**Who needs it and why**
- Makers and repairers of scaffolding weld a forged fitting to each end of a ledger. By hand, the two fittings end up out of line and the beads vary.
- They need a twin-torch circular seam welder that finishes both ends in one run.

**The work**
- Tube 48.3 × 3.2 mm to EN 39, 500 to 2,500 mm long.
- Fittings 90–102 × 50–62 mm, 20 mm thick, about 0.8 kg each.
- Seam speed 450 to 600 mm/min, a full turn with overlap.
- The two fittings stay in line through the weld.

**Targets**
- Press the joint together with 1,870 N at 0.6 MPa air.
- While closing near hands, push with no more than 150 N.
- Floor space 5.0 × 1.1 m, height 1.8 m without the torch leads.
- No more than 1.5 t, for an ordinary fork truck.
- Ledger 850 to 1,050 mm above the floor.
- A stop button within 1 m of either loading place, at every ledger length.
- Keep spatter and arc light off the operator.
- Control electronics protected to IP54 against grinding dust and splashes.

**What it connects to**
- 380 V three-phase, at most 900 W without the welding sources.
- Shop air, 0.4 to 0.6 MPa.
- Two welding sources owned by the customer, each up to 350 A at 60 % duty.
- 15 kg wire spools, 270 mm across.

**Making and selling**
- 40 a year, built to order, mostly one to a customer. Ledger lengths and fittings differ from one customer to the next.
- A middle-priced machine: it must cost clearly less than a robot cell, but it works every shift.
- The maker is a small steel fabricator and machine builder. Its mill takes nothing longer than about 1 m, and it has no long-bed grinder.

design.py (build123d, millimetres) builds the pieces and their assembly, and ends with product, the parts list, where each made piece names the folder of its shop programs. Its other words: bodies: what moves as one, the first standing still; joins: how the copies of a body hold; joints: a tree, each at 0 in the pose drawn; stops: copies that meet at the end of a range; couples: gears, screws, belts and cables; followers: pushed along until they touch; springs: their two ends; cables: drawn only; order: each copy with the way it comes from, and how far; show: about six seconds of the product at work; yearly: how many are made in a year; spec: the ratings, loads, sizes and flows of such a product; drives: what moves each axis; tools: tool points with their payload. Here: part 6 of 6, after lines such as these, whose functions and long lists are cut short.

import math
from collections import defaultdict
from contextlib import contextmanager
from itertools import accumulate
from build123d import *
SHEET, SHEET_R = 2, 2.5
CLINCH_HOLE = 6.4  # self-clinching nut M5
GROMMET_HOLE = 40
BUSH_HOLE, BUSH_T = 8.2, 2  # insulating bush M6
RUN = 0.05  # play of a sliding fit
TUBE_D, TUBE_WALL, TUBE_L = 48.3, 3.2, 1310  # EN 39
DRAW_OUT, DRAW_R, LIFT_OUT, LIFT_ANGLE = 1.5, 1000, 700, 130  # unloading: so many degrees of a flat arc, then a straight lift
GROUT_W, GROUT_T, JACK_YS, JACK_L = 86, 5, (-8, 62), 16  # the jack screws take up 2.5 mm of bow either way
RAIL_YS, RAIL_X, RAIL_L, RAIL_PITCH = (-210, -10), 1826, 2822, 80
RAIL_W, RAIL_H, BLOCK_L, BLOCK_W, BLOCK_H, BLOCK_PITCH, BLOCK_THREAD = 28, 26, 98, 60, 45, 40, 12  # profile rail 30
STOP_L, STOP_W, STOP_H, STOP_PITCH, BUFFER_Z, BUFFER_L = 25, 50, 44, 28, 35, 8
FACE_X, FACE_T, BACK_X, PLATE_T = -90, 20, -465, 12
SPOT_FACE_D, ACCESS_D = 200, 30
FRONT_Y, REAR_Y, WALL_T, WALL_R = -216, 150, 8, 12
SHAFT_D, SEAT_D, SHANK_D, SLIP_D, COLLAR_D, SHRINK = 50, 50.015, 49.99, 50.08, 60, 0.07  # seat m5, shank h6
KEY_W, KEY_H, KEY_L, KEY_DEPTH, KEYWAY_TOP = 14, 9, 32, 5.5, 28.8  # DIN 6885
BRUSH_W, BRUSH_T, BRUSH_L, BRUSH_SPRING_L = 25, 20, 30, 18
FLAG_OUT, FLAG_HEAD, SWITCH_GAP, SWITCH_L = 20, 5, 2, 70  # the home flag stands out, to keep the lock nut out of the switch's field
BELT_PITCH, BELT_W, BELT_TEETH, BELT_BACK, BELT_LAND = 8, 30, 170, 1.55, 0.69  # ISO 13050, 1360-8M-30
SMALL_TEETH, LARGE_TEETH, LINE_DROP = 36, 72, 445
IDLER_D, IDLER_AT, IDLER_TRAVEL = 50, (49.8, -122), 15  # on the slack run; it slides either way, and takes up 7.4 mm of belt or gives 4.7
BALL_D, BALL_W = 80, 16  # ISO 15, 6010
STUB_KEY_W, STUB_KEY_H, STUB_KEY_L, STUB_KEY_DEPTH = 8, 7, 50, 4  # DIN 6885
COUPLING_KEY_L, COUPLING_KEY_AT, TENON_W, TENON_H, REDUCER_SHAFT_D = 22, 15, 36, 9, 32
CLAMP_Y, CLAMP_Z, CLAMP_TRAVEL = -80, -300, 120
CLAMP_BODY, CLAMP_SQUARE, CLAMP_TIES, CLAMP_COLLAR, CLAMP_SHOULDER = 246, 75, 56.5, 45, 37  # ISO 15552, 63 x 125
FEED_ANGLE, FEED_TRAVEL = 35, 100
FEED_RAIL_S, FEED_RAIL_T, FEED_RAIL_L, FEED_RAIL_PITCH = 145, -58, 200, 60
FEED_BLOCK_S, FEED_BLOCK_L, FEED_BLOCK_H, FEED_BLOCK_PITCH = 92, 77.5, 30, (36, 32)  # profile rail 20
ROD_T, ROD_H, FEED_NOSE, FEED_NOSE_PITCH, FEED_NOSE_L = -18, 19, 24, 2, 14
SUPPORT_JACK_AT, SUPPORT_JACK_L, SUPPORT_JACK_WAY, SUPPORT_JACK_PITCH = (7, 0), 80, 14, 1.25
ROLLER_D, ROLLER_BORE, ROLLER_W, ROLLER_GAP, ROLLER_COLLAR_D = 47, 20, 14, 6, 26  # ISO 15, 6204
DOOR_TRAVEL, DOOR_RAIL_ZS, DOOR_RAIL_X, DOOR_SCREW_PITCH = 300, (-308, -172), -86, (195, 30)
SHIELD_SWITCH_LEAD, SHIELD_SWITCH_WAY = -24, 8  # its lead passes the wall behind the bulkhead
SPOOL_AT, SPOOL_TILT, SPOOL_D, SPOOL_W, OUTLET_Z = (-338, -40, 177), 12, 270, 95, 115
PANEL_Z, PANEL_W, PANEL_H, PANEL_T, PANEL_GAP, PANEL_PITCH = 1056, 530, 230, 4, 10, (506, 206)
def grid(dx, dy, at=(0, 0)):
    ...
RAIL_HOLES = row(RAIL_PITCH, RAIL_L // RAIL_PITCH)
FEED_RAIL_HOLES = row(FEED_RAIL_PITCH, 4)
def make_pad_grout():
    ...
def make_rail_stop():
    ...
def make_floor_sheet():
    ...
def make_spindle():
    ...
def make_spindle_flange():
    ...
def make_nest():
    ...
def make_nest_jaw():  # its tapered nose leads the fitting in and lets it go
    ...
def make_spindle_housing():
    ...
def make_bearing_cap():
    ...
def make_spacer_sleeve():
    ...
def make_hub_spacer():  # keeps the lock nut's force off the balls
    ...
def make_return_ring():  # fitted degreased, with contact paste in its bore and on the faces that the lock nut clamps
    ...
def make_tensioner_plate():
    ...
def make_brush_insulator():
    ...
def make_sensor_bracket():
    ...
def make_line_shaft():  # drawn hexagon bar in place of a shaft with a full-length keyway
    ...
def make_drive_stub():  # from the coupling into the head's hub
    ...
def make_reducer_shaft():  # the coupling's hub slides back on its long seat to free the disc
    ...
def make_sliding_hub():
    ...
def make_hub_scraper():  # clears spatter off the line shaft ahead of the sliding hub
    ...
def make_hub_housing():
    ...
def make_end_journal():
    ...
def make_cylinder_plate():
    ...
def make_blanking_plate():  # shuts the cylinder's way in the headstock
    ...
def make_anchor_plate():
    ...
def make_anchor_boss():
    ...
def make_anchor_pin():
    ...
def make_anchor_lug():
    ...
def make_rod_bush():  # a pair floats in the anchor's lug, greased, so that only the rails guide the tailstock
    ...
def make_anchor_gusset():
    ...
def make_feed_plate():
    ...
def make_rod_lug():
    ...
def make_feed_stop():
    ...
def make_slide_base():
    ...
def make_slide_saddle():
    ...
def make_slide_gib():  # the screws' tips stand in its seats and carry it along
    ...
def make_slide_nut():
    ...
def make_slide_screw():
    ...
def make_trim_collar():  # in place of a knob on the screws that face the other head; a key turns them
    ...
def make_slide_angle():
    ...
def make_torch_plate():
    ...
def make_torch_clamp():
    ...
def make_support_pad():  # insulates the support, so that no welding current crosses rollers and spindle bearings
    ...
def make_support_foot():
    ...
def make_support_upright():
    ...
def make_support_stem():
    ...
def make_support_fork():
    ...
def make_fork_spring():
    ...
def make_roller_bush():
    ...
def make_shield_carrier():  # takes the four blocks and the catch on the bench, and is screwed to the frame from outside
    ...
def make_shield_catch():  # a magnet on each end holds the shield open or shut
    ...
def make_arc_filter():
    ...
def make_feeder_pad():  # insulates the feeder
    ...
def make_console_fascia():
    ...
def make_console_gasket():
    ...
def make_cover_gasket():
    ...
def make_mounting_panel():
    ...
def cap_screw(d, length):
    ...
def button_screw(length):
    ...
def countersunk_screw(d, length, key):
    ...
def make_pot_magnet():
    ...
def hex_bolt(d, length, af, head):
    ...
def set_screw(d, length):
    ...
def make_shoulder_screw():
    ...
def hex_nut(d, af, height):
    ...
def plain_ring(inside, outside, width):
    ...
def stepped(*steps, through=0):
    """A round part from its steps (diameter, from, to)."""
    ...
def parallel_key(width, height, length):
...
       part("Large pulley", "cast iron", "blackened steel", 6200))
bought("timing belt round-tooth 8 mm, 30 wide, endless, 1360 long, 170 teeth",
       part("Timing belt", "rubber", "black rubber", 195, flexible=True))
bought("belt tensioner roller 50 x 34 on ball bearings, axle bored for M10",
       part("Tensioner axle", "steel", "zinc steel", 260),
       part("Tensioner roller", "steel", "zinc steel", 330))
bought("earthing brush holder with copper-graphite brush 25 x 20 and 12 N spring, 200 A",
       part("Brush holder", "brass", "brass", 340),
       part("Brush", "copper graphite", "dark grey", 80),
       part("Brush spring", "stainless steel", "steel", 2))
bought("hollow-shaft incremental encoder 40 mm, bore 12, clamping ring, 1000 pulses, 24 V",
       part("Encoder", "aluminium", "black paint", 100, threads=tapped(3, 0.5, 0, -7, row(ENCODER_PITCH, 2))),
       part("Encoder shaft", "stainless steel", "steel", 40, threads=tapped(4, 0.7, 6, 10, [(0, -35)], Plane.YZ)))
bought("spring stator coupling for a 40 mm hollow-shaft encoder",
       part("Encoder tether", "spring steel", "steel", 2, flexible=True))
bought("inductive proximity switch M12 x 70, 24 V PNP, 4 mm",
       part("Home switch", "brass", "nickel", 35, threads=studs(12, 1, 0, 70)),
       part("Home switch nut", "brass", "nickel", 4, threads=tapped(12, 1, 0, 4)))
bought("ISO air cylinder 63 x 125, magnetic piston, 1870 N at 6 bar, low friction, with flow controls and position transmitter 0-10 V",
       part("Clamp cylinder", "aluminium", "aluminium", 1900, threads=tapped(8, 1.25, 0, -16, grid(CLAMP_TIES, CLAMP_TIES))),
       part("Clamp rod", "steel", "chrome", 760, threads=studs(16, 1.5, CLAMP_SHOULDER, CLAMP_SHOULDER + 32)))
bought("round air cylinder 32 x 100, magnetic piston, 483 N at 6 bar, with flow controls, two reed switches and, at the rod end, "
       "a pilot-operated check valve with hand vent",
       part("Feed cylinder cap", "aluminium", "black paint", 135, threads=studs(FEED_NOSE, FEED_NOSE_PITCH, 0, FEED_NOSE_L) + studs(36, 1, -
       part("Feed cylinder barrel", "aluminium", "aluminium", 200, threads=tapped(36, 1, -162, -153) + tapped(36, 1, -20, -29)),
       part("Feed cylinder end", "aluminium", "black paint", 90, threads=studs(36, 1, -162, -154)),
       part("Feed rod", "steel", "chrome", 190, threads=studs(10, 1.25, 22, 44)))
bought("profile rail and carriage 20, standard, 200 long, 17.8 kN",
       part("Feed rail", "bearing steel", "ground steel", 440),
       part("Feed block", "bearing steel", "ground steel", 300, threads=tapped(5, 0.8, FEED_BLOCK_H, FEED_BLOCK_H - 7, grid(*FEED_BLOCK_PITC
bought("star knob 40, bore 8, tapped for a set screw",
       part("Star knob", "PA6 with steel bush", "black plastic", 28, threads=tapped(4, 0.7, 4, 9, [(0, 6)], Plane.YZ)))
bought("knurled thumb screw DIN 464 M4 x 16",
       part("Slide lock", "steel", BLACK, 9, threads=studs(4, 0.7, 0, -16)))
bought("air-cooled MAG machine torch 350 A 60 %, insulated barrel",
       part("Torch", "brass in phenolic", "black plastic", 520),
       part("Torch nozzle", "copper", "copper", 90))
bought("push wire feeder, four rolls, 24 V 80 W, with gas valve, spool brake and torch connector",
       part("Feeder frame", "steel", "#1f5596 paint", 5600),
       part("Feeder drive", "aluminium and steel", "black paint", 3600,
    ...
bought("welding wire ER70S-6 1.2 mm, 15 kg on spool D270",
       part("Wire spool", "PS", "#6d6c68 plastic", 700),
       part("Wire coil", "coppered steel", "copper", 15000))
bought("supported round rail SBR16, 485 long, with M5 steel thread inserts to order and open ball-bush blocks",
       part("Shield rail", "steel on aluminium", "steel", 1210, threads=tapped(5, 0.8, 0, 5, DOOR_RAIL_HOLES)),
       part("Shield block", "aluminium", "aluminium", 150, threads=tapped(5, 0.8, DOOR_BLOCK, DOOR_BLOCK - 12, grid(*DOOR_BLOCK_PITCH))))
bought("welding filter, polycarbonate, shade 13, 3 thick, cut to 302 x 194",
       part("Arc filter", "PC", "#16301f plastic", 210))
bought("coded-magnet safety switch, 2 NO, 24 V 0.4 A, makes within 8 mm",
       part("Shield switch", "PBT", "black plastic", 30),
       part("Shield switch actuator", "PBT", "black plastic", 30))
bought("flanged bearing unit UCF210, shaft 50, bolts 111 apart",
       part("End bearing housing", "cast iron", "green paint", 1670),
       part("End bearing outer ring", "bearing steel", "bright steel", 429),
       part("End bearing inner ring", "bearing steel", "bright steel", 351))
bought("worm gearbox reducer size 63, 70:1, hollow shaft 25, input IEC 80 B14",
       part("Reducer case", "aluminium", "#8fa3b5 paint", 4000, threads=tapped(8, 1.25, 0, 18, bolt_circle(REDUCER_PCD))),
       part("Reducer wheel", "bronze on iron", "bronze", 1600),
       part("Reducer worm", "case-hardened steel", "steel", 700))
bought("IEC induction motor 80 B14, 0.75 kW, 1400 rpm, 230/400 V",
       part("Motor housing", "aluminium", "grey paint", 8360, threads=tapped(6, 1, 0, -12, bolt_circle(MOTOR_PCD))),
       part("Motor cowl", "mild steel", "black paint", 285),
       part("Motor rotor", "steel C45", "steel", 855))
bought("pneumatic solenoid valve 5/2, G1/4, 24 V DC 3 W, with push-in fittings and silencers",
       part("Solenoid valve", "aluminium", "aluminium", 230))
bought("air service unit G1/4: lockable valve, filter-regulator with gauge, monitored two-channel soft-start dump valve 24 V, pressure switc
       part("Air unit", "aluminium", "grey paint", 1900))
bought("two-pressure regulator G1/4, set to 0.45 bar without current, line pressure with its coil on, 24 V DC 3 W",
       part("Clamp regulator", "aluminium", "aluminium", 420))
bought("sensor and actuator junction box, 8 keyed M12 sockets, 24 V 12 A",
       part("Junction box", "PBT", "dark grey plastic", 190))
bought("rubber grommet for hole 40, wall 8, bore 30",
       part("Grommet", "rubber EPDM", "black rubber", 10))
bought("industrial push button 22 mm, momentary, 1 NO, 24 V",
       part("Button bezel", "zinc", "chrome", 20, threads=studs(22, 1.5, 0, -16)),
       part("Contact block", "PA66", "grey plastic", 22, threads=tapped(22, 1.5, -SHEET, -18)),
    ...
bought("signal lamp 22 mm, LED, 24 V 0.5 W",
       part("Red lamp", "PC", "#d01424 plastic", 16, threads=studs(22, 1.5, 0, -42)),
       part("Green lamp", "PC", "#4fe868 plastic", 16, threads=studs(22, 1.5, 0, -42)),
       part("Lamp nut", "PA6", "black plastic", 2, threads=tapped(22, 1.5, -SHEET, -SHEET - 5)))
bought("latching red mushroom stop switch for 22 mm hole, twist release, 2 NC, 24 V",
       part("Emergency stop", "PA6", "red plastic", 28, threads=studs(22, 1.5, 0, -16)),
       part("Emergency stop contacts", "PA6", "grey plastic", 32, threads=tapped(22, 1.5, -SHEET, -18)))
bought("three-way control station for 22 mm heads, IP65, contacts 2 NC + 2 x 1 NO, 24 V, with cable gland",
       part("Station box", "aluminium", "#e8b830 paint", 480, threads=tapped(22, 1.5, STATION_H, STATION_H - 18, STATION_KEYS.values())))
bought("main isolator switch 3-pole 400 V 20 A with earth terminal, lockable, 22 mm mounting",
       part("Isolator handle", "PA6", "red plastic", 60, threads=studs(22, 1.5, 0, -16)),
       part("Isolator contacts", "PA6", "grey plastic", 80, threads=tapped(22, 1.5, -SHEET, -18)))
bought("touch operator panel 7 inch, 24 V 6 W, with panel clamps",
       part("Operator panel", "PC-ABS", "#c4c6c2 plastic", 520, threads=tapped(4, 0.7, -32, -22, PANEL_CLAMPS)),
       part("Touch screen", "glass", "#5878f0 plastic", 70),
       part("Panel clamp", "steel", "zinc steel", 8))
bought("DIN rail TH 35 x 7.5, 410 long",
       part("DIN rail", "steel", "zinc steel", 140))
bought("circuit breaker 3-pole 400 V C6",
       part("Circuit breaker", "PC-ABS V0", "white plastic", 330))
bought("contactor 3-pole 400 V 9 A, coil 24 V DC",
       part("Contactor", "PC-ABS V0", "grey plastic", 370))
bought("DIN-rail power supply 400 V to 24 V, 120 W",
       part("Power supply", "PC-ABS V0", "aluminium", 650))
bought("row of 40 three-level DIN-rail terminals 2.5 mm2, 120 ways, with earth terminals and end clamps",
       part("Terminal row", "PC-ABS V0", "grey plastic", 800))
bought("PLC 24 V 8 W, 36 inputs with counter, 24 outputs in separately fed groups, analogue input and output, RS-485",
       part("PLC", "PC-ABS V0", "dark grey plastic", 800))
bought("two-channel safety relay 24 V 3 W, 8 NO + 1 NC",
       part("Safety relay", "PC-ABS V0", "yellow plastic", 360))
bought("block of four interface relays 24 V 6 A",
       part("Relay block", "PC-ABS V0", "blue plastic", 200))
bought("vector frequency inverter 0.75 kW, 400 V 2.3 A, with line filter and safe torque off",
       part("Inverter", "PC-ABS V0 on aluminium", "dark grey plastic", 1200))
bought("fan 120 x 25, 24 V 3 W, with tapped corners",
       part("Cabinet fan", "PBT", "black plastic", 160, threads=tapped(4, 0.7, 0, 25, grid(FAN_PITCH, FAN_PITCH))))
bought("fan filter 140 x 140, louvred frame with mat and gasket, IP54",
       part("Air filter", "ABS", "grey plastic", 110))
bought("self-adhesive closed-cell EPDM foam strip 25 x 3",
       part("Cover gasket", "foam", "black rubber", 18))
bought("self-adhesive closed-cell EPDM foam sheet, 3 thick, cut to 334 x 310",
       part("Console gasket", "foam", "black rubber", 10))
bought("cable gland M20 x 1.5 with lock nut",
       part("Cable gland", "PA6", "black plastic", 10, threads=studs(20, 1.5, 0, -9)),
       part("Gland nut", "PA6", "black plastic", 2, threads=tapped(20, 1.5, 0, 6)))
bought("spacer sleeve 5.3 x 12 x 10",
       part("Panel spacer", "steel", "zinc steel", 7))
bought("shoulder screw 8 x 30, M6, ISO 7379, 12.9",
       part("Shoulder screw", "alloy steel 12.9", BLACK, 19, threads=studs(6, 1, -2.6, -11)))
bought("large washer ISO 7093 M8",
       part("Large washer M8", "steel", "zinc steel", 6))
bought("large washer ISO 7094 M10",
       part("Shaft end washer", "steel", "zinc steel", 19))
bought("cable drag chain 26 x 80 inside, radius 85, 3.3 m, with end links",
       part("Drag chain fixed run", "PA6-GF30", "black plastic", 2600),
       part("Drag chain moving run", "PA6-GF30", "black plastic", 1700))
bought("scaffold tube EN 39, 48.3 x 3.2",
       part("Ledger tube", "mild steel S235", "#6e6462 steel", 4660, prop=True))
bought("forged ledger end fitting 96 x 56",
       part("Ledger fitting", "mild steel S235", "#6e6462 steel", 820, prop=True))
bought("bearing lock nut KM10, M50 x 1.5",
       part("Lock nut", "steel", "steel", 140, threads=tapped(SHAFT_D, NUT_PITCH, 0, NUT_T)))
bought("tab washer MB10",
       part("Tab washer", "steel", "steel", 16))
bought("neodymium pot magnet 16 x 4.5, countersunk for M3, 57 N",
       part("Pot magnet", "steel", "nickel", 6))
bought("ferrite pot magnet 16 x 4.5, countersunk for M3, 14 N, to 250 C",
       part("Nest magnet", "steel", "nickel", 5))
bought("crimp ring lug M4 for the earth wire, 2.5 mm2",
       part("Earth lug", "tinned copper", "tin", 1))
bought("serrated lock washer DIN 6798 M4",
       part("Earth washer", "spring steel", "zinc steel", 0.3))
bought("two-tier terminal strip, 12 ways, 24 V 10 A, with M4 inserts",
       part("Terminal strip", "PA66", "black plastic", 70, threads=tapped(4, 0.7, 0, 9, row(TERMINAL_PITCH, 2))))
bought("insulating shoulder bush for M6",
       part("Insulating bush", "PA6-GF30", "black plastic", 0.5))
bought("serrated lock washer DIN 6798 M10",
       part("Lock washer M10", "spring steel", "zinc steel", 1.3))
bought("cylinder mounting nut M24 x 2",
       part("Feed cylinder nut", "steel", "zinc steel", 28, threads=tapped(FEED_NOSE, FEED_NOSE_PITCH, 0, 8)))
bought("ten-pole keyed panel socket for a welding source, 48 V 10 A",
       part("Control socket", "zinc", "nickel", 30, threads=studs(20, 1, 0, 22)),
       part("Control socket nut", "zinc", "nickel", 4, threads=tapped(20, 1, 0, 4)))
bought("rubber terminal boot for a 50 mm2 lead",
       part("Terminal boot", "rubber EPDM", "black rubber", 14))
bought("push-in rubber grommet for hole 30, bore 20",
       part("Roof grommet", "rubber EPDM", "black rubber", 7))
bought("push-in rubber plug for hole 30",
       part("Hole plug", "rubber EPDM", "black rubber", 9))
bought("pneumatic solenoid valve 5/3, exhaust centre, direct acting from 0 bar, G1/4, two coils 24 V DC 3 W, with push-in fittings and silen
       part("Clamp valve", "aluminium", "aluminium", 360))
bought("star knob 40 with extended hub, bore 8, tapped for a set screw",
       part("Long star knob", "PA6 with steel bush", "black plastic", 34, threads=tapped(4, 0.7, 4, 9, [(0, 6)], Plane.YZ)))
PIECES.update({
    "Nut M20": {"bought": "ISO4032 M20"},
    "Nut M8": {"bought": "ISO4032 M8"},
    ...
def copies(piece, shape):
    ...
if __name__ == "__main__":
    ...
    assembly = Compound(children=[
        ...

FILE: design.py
        *copies("Blanking plate", make_blanking_plate()),  # Blanking plate
        *copies("Floor sheet", make_floor_sheet()),  # Floor sheet
        *copies("Console fascia", make_console_fascia()),  # Console fascia
        *copies("Rail stop", make_rail_stop()),  # Rail stop
        *copies("Cylinder plate", make_cylinder_plate()),  # Cylinder plate
        *copies("Anchor plate", make_anchor_plate()),  # Anchor plate
        *copies("Anchor lug", make_anchor_lug()),  # Anchor lug
        *copies("Anchor gusset", make_anchor_gusset()),  # Anchor gusset
        *copies("Support foot", make_support_foot()),  # Support foot
        *copies("Support upright", make_support_upright()),  # Support upright
        *copies("Support stem", make_support_stem()),  # Support stem
        *copies("Support fork", make_support_fork()),  # Support fork
        *copies("Fork spring", make_fork_spring()),  # Fork spring
        *copies("Rod lug", make_rod_lug()),  # Rod lug
        *copies("Feed stop", make_feed_stop()),  # Feed stop
        *copies("Sensor bracket", make_sensor_bracket()),  # Sensor bracket
        *copies("Anchor boss", make_anchor_boss()),  # Anchor boss
        *copies("Shield catch", make_shield_catch()),  # Shield catch
        *copies("Shield carrier", make_shield_carrier()),  # Shield carrier
        *copies("Tensioner plate", make_tensioner_plate()),  # Tensioner plate
        *copies("Mounting panel", make_mounting_panel()),  # Mounting panel
        *copies("Spindle", make_spindle()),  # Spindle
        *copies("Line shaft", make_line_shaft()),  # Line shaft
        *copies("Drive stub", make_drive_stub()),  # Drive stub
        *copies("Reducer shaft", make_reducer_shaft()),  # Reducer shaft
        *copies("End journal", make_end_journal()),  # End journal
        *copies("Spacer sleeve", make_spacer_sleeve()),  # Spacer sleeve
        *copies("Hub spacer", make_hub_spacer()),  # Hub spacer
        *copies("Spindle flange", make_spindle_flange()),  # Spindle flange
        *copies("Spindle housing", make_spindle_housing()),  # Spindle housing
        *copies("Bearing cap", make_bearing_cap()),  # Bearing cap
        *copies("Hub housing", make_hub_housing()),  # Hub housing
        *copies("Roller bush", make_roller_bush()),  # Roller bush
        *copies("Slide screw", make_slide_screw()),  # Slide screw
        *copies("Anchor pin", make_anchor_pin()),  # Anchor pin
        *copies("Rod bush", make_rod_bush()),  # Rod bush
        *copies("Trim collar", make_trim_collar()),  # Trim collar
        *copies("Nest", make_nest()),  # Nest
        *copies("Nest jaw", make_nest_jaw()),  # Nest jaw
        *copies("Return ring", make_return_ring()),  # Return ring
        *copies("Sliding hub", make_sliding_hub()),  # Sliding hub
        *copies("Hub scraper", make_hub_scraper()),  # Hub scraper
        *copies("Slide nut", make_slide_nut()),  # Slide nut
        *copies("Feed plate", make_feed_plate()),  # Feed plate
        *copies("Slide base", make_slide_base()),  # Slide base
        *copies("Slide saddle", make_slide_saddle()),  # Slide saddle
        *copies("Slide gib", make_slide_gib()),  # Slide gib
        *copies("Slide angle", make_slide_angle()),  # Slide angle
        *copies("Torch plate", make_torch_plate()),  # Torch plate
        *copies("Torch clamp", make_torch_clamp()),  # Torch clamp
        *copies("Brush insulator", make_brush_insulator()),  # Brush insulator
        *copies("Feeder pad", make_feeder_pad()),  # Feeder pad
        *copies("Support pad", make_support_pad()),  # Support pad
        *copies("Levelling foot", make_levelling_foot()),  # Levelling foot
        *copies("Weld socket", stepped((38, -20, 0), (24, 0, 22), (14, 22, 36))),  # Weld socket
        *copies("Weld socket nut", hex_nut(24, 30, 8)),  # Weld socket nut
        *copies("Gas bulkhead", stepped((20, -16, 0), (14, 0, 22), through=6)),  # Gas bulkhead
        *copies("Gas bulkhead nut", hex_nut(14, 17, 5)),  # Gas bulkhead nut
        *copies("Bed rail", profile_rail(RAIL_L, RAIL_W, RAIL_H, RAIL_HOLES, 9, 14, 12)),  # Bed rail
        *copies("Pad grout", make_pad_grout()),  # Pad grout
        *copies("Bed block", make_bed_block()),  # Bed block
        *copies("Block wiper", make_block_wiper()),  # Block wiper
        *copies("Rubber buffer", stepped((16, 0, BUFFER_L), (5, -12, 0))),  # Rubber buffer
        *copies("Hub bearing outer ring", bearing_ring(59.05, BALL_D, BALL_W, BALL_D)),  # Hub bearing outer ring
        *copies("Hub bearing inner ring", bearing_ring(SHAFT_D, 59, BALL_W, SHAFT_D)),  # Hub bearing inner ring
        *copies("Spindle bearing cup", make_taper_cup()),  # Spindle bearing cup
        *copies("Spindle bearing cone", make_taper_cone()),  # Spindle bearing cone
        *copies("Shaft seal", make_shaft_seal()),  # Shaft seal
        *copies("Grease nipple", make_grease_nipple()),  # Grease nipple
        *copies("Key 14x9x32", parallel_key(KEY_W, KEY_H, KEY_L)),  # Key 14x9x32
        *copies("Key 8x7x50", parallel_key(STUB_KEY_W, STUB_KEY_H, STUB_KEY_L)),  # Key 8x7x50
        *copies("Key 8x7x22", parallel_key(STUB_KEY_W, STUB_KEY_H, COUPLING_KEY_L)),  # Key 8x7x22
        *copies("Coupling hub", make_coupling_hub()),  # Coupling hub
        *copies("Coupling disc", make_coupling_disc()),  # Coupling disc
        *copies("Small pulley", timing_pulley(SMALL_TEETH, 2, True)),  # Small pulley
        *copies("Large pulley", timing_pulley(LARGE_TEETH, 0, False)),  # Large pulley
        *copies("Timing belt", make_timing_belt()),  # Timing belt
        *copies("Tensioner axle", make_idler_axle()),  # Tensioner axle
        *copies("Tensioner roller", plain_ring(25 + RUN, IDLER_D, BELT_W + 4)),  # Tensioner roller
        *copies("Brush holder", make_brush_holder()),  # Brush holder
        *copies("Brush", make_brush()),  # Brush
        *copies("Brush spring", plain_ring(11.6, 14, BRUSH_SPRING_L)),  # Brush spring
        *copies("Encoder", make_encoder()),  # Encoder
        *copies("Encoder shaft", make_encoder_shaft()),  # Encoder shaft
        *copies("Encoder tether", make_encoder_tether()),  # Encoder tether
        *copies("Home switch", plain_ring(0, 12, SWITCH_L)),  # Home switch
        *copies("Home switch nut", hex_nut(12, 17, 4)),  # Home switch nut
        *copies("Clamp cylinder", make_clamp_cylinder()),  # Clamp cylinder
        *copies("Clamp rod", stepped((63 - RUN, -200, -170), (20, -170, CLAMP_SHOULDER), (16, CLAMP_SHOULDER, CLAMP_SHOULDER + 32))),  # Clamp rod
        *copies("Feed cylinder cap", make_feed_cylinder_cap()),  # Feed cylinder cap
        *copies("Feed cylinder barrel", make_feed_cylinder_barrel()),  # Feed cylinder barrel
        *copies("Feed cylinder end", make_feed_cylinder_end()),  # Feed cylinder end
        *copies("Feed rod", stepped((32 - RUN, -153, -130), (12, -130, 22), (10, 22, 44))),  # Feed rod
        *copies("Feed rail", profile_rail(FEED_RAIL_L, 20, 17.5, FEED_RAIL_HOLES, 6, 9.5, 8.5)),  # Feed rail
        *copies("Feed block", rail_block(FEED_BLOCK_L, 50.5, 44, FEED_BLOCK_H, 4.6, (20, 17.5), grid(*FEED_BLOCK_PITCH), 5, 7)),  # Feed block
        *copies("Star knob", star_knob(14)),  # Star knob
        *copies("Slide lock", stepped((4, -16, 0), (8, 0, 6), (16, 6, 9.5))),  # Slide lock
        *copies("Torch", make_torch()),  # Torch
        *copies("Torch nozzle", make_torch_nozzle()),  # Torch nozzle
        *copies("Feeder frame", make_feeder_frame()),  # Feeder frame
        *copies("Feeder drive", make_feeder_drive()),  # Feeder drive
        *copies("Spool hub", make_spool_hub()),  # Spool hub
        *copies("Spool nut", make_spool_nut()),  # Spool nut
        *copies("Torch connector", stepped((30, -14, 0), (48, 0, 50), (42, 50, 150), (30, 150, 175))),  # Torch connector
        *copies("Wire spool", make_spool()),  # Wire spool
        *copies("Wire coil", plain_ring(130, 240, SPOOL_W - 12)),  # Wire coil
        *copies("Shield rail", make_door_rail()),  # Shield rail
        *copies("Shield block", make_door_block()),  # Shield block
        *copies("Arc filter", make_arc_filter()),  # Arc filter

        *copies("Shield switch", shield_switch(SHIELD_SWITCH_LEAD)),  # Shield switch
        *copies("Shield switch actuator", shield_switch()),  # Shield switch actuator
        *copies("End bearing housing", make_flange_bearing_unit_housing()),  # End bearing housing
        *copies("End bearing outer ring", make_flange_bearing_unit_outer_ring()),  # End bearing outer ring
        *copies("End bearing inner ring", make_flange_bearing_unit_inner_ring()),  # End bearing inner ring
        *copies("Reducer case", make_reducer_case()),  # Reducer case
        *copies("Reducer wheel", make_reducer_wheel()),  # Reducer wheel
        *copies("Reducer worm", make_reducer_worm()),  # Reducer worm
        *copies("Motor housing", make_iec_motor_housing()),  # Motor housing
        *copies("Motor cowl", make_iec_motor_cowl()),  # Motor cowl
        *copies("Motor rotor", make_iec_motor_shaft()),  # Motor rotor
        *copies("Solenoid valve", make_solenoid_valve()),  # Solenoid valve
        *copies("Air unit", make_air_unit()),  # Air unit
        *copies("Junction box", make_junction_box()),  # Junction box
        *copies("Grommet", stepped((48, 0, 3), (GROMMET_HOLE, -WALL_T, 0), (44, -WALL_T - 3, -WALL_T), through=30)),  # Grommet
        *copies("Button bezel", stepped((29.5, 0, 9), (22, -16, 0))),  # Button bezel
        *copies("Contact block", make_contact_block()),  # Contact block
        *copies("Green button", domed(22.5, 9, 11)),  # Green button
        *copies("Yellow button", domed(22.5, 9, 11)),  # Yellow button
        *copies("Green mushroom", domed(40, 15, 25, (20, 9, 15))),  # Green mushroom
        *copies("Yellow mushroom", domed(40, 15, 25, (20, 9, 15))),  # Yellow mushroom
        *copies("Red lamp", domed(29, 0, 12, (22, -42, 0))),  # Red lamp
        *copies("Green lamp", domed(29, 0, 12, (22, -42, 0))),  # Green lamp
        *copies("Lamp nut", stepped((29, -SHEET - 5, -SHEET), through=22)),  # Lamp nut
        *copies("Emergency stop", domed(40, 20, 39, (29.5, 0, 11), (22, -16, 20))),  # Emergency stop
        *copies("Emergency stop contacts", make_contact_block()),  # Emergency stop contacts
        *copies("Station box", make_station_box()),  # Station box
        *copies("Isolator handle", make_isolator_handle()),  # Isolator handle
        *copies("Isolator contacts", make_contact_block()),  # Isolator contacts
        *copies("Operator panel", make_operator_panel()),  # Operator panel
        *copies("Touch screen", cuboid(154, 86, 2)),  # Touch screen
        *copies("Panel clamp", make_panel_clamp()),  # Panel clamp
        *copies("DIN rail", make_din_rail()),  # DIN rail
        *copies("Circuit breaker", rail_module(*MODULES["Circuit breaker"])),  # Circuit breaker
        *copies("Contactor", rail_module(*MODULES["Contactor"])),  # Contactor
        *copies("Power supply", rail_module(*MODULES["Power supply"])),  # Power supply
        *copies("Terminal row", rail_module(*MODULES["Terminal row"])),  # Terminal row
        *copies("PLC", rail_module(*MODULES["PLC"])),  # PLC
        *copies("Safety relay", rail_module(*MODULES["Safety relay"])),  # Safety relay
        *copies("Relay block", rail_module(*MODULES["Relay block"])),  # Relay block
        *copies("Inverter", make_inverter()),  # Inverter
        *copies("Cabinet fan", make_cabinet_fan()),  # Cabinet fan
        *copies("Cover gasket", make_cover_gasket()),  # Cover gasket
        *copies("Console gasket", make_console_gasket()),  # Console gasket
        *copies("Air filter", make_air_filter()),  # Air filter
        *copies("Cable gland", make_cable_gland()),  # Cable gland
        *copies("Gland nut", hex_nut(20, 26, 6)),  # Gland nut
        *copies("Panel spacer", plain_ring(5.3, 12, PANEL_GAP)),  # Panel spacer
        *copies("Shoulder screw", make_shoulder_screw()),  # Shoulder screw
        *copies("Large washer M8", plain_ring(8.4, 24, 2)),  # Large washer M8
        *copies("Shaft end washer", plain_ring(11, 34, 3)),  # Shaft end washer
        *copies("Drag chain fixed run", drag_chain(False)),  # Drag chain fixed run
        *copies("Drag chain moving run", drag_chain(True)),  # Drag chain moving run
        *copies("Ledger tube", plain_ring(TUBE_D - 2 * TUBE_WALL, TUBE_D, TUBE_L)),  # Ledger tube
        *copies("Ledger fitting", make_ledger_fitting()),  # Ledger fitting
        *copies("Lock nut", make_lock_nut()),  # Lock nut
        *copies("Tab washer", make_tab_washer()),  # Tab washer
        *copies("Pot magnet", make_pot_magnet()),  # Pot magnet
        *copies("Nest magnet", make_pot_magnet()),  # Nest magnet
        *copies("Earth lug", make_earth_lug()),  # Earth lug
        *copies("Earth washer", plain_ring(4.3, 8, 1)),  # Earth washer
        *copies("Terminal strip", make_terminal_strip()),  # Terminal strip
        *copies("Insulating bush", stepped((14, 0, BUSH_T), (8, -4, 0), through=6.2)),  # Insulating bush
        *copies("Lock washer M10", plain_ring(10.5, 18, 1)),  # Lock washer M10
        *copies("Feed cylinder nut", hex_nut(FEED_NOSE, 32, 8)),  # Feed cylinder nut
        *copies("Control socket", stepped((26, -14, 0), (20, 0, 22))),  # Control socket
        *copies("Control socket nut", hex_nut(20, 24, 4)),  # Control socket nut
        *copies("Terminal boot", make_terminal_boot()),  # Terminal boot
        *copies("Roof grommet", stepped((35, 0, 2), (ACCESS_D + 0.5, -PLATE_T, 0), through=20)),  # Roof grommet
        *copies("Hole plug", stepped((35, 0, 2), (ACCESS_D + 0.5, -WALL_T, 0))),  # Hole plug
        *copies("Clamp valve", make_solenoid_valve(2)),  # Clamp valve
        *copies("Clamp regulator", make_clamp_regulator()),  # Clamp regulator
        *copies("Long star knob", star_knob(30)),  # Long star knob
        *copies("Nut M20", hex_nut(20, 30, 18)),  # Nut M20
        *copies("Nut M8", hex_nut(8, 13, 6.8)),  # Nut M8
        *copies("Rod nut M16", hex_nut(16, 24, 8)),  # Rod nut M16
        *copies("Rod nut M10", hex_nut(10, 16, 5)),  # Rod nut M10
        *copies("Washer M8", plain_ring(8.4, 16, 1.6)),  # Washer M8
        *copies("Washer M6", plain_ring(6.4, 12, 1.6)),  # Washer M6
        *copies("Clinch nut M5", stepped((8.7, 0, 2), (CLINCH_HOLE, -0.9, 0), through=5)),  # Clinch nut M5
        *copies("E-clip", make_e_clip()),  # E-clip
        *copies("Roller inner ring", bearing_ring(ROLLER_BORE, 28.6, ROLLER_W, ROLLER_BORE)),  # Roller inner ring
        *copies("Roller outer ring", bearing_ring(28.7, ROLLER_D, ROLLER_W, ROLLER_D)),  # Roller outer ring
        *copies("Hex bolt M6x20", hex_bolt(6, 20, 10, 4)),  # Hex bolt M6x20
        *copies("Hex bolt M8x80", hex_bolt(8, SUPPORT_JACK_L, 13, 5.3)),  # Hex bolt M8x80
        *copies("Countersunk screw M3x8", countersunk_screw(3, 8, 2)),  # Countersunk screw M3x8
        *copies("Countersunk screw M5x16", countersunk_screw(5, 16, 3)),  # Countersunk screw M5x16
        *copies("Countersunk screw M8x30", countersunk_screw(8, 30, 5)),  # Countersunk screw M8x30
        *copies("Washer M10", plain_ring(10.5, 20, 2)),  # Washer M10
        *copies("Washer M14", plain_ring(15, 28, 2.5)),  # Washer M14
        *copies("Nut M4", hex_nut(4, 7, 3.2)),  # Nut M4
        *copies("Nut M5", hex_nut(5, 8, 4.7)),  # Nut M5
        *copies("Button screw M5x10", button_screw(10)),  # Button screw M5x10
        *copies("Screw M3x6", cap_screw(3, 6)),  # Screw M3x6
        *copies("Screw M3x8", cap_screw(3, 8)),  # Screw M3x8
        *copies("Screw M4x6", cap_screw(4, 6)),  # Screw M4x6
        *copies("Screw M4x8", cap_screw(4, 8)),  # Screw M4x8
        *copies("Screw M4x20", cap_screw(4, 20)),  # Screw M4x20
        *copies("Screw M4x30", cap_screw(4, 30)),  # Screw M4x30
        *copies("Screw M5x10", cap_screw(5, 10)),  # Screw M5x10
        *copies("Screw M5x12", cap_screw(5, 12)),  # Screw M5x12
        *copies("Screw M5x16", cap_screw(5, 16)),  # Screw M5x16
        *copies("Screw M5x20", cap_screw(5, 20)),  # Screw M5x20
        *copies("Screw M5x30", cap_screw(5, 30)),  # Screw M5x30
        *copies("Screw M5x55", cap_screw(5, 55)),  # Screw M5x55
        *copies("Screw M6x16", cap_screw(6, 16)),  # Screw M6x16
        *copies("Screw M6x20", cap_screw(6, 20)),  # Screw M6x20
        *copies("Screw M6x25", cap_screw(6, 25)),  # Screw M6x25
        *copies("Screw M6x40", cap_screw(6, 40)),  # Screw M6x40
        *copies("Screw M6x80", cap_screw(6, 80)),  # Screw M6x80
        *copies("Screw M6x110", cap_screw(6, 110)),  # Screw M6x110
        *copies("Screw M8x12", cap_screw(8, 12)),  # Screw M8x12
        *copies("Screw M8x16", cap_screw(8, 16)),  # Screw M8x16
        *copies("Screw M8x20", cap_screw(8, 20)),  # Screw M8x20
        *copies("Screw M8x25", cap_screw(8, 25)),  # Screw M8x25
        *copies("Screw M8x30", cap_screw(8, 30)),  # Screw M8x30
        *copies("Screw M8x35", cap_screw(8, 35)),  # Screw M8x35
        *copies("Screw M8x55", cap_screw(8, 55)),  # Screw M8x55
        *copies("Screw M10x20", cap_screw(10, 20)),  # Screw M10x20
        *copies("Screw M10x25", cap_screw(10, 25)),  # Screw M10x25
        *copies("Screw M10x30", cap_screw(10, 30)),  # Screw M10x30
        *copies("Screw M10x65", cap_screw(10, 65)),  # Screw M10x65
        *copies("Screw M14x35", cap_screw(14, 35)),  # Screw M14x35
        *copies("Set screw M4x5", set_screw(4, 5)),  # Set screw M4x5
        *copies("Set screw M4x16", set_screw(4, 16)),  # Set screw M4x16
        *copies("Set screw M8x12", set_screw(8, 12)),  # Set screw M8x12
        *copies("Set screw M8x16", set_screw(8, JACK_L)),  # Set screw M8x16
        *copies("Set screw M8x20", set_screw(8, 20)),  # Set screw M8x20
        *copies("Set screw M8x50", set_screw(8, 50)),  # Set screw M8x50
    ])

product = {
    "name": "Twin-torch circular seam welder for scaffolding ledgers",
    "yearly": 40,
    "pieces": PIECES,
    "bodies": BODIES,
    "joins": JOINS,
    "joints": JOINTS,
    "stops": STOPS,
    "couples": COUPLES,
    "followers": FOLLOWERS,
    "springs": SPRINGS,
    "drives": DRIVES,
    "tools": TOOLS + [{"on": HEAD.nest, "at": numbers(HEAD.origin), "payload_kg": 50}],
    # Supply rails
    #   380 V three-phase, 6 A: mains cable 4 x 1.5 mm2 > gland > isolator > breaker C6 > contactor > inverter (2.3 A, 3.5 A peak).
    #   Earth: mains cable > unswitched terminal on the isolator > terminals > a lug each on mounting panel, cabinet, cover and bed.
    #   The motor's earth runs in its cable.
    #   24 V DC, 5 A: breaker > power supply 120 W > terminals > PLC 8 W, screen 6 W, safety relay 3 W, fan 3 W, sensors 4 W.
    #   24 V DC, switched by the safety relay: contactor coil 5 W, dump valve 6 W, the PLC's valve outputs 12 W.
    #   Welding, twice 350 A 40 V at 60 %: the two sources stand on the floor and plug into the service plate. Plus, 50 mm2 > feeder > torch lead >
    #   torch; minus, 50 mm2 > two brushes > bronze ring > spindle > nest. Each source has a minus lead of its own, so a pair of brushes
    #   carries one arc's current only. Supports, brush holders and feeders are insulated, so the return doesn't pass through the frame or a bearing.
    #   Air 0.4 to 0.6 MPa: service unit > dump valve > 8 mm hose > (clamp regulator >) valves > 6 mm hoses > cylinders.
    # Loads and signals (a 19-core trunk cable runs to each head's junction box, two signals a socket; the tail's goes through the drag chain)
    #   Spindle motor: inverter, 9 mm screened cable 4 x 1.5 mm2; run and speed come from the PLC. No brake: ramp and worm stop it.
    #   Head's box, five sockets: feed valve (5/2, torch up without current), its two reed switches, encoder A and B, home switch, shield switch.
    #   Tail's box, six sockets: feed valve, its two reed switches, the clamp valve's two coils, clamp regulator, position transmitter.
    #   Feeder motors and gas valves, 24 V 4 A each: fed by their welding source > control socket > a 7 mm six-core cable of their own.
    #   Weld triggers and arc signals: interface relays and PLC inputs > 8 mm four-core cable > control socket.
    #   Console: 21-core cable up its stand (7 buttons, 2 lamps, screen 4, stop 4, 24 V). Fan: terminals, 4 mm lead.
    #   Tail button box: an 18-core cable of its own through the drag chain (8 buttons, common, shield switch 4).
    #   Stop stations: a 7-core cable each (stop 4, 2 buttons, common). Dump valve and pressure switch: one 8-core cable.
    # Stop and clamp
    #   Three stop buttons, two dry channels in series > safety relay. Its eight contacts cut the contactor, both channels of safe torque off,
    #   both weld triggers, the feed of all valve coils and both coils of the dump valve, which vents the clamp and the lines to both torch
    #   cylinders; a ninth tells the PLC. A check valve on each torch cylinder keeps a raised torch up.
    #   Without current the clamp valve vents both sides, and the tailstock can be pushed away by hand.
    #   The clamp shuts and opens only while a button is held, with under 150 N. The regulator gives full pressure, and the PLC keeps the clamp on,
    #   once the transmitter reads within 2 mm of the length taught for this ledger; the regulator's coil is wired through the tail shield's switch.
    #   The PLC's weld-trigger outputs are a group of their own, fed through a contact of each shield's switch in series: an open shield blocks both arcs.
    "cables": CABLES,
    "order": STEPS[0],
    "show": [
        {"move": {"head feed": FEED_TRAVEL, "tail feed": FEED_TRAVEL, "tail shield": DOOR_TRAVEL}, "seconds": 0.7},
        {"move": {"clamp": CLAMP_TRAVEL}, "seconds": 1.2},  # open for loading
        {"move": {"clamp": 0}, "seconds": 1.2},
        {"move": {"head feed": 0, "tail feed": 0, "tail shield": 0, "head shield": -DOOR_TRAVEL}, "seconds": 0.7},
        {"move": {"head spindle": 384}, "seconds": 6.4, "steady": True},
        {"move": {"head feed": FEED_TRAVEL, "tail feed": FEED_TRAVEL, "tail shield": DOOR_TRAVEL, "head shield": 0, "head spindle": 360},
         "seconds": 0.7},
        {"move": {"clamp": CLAMP_TRAVEL}, "seconds": 1.2},
        {"move": {"ledger.turn": DRAW_OUT}, "seconds": 0.3},
        {"move": {"ledger.slide": LIFT_OUT}, "seconds": 0.8},
    ],
    "spec": {"grams": 1100000,
             "volts": 380, "watts": 900,
             "loads": [{"on": s.nest, "newtons": 1870, "way": numbers(-s.inward)} for s in (HEAD, TAIL)]},  # the clamp at 0.6 MPa
}
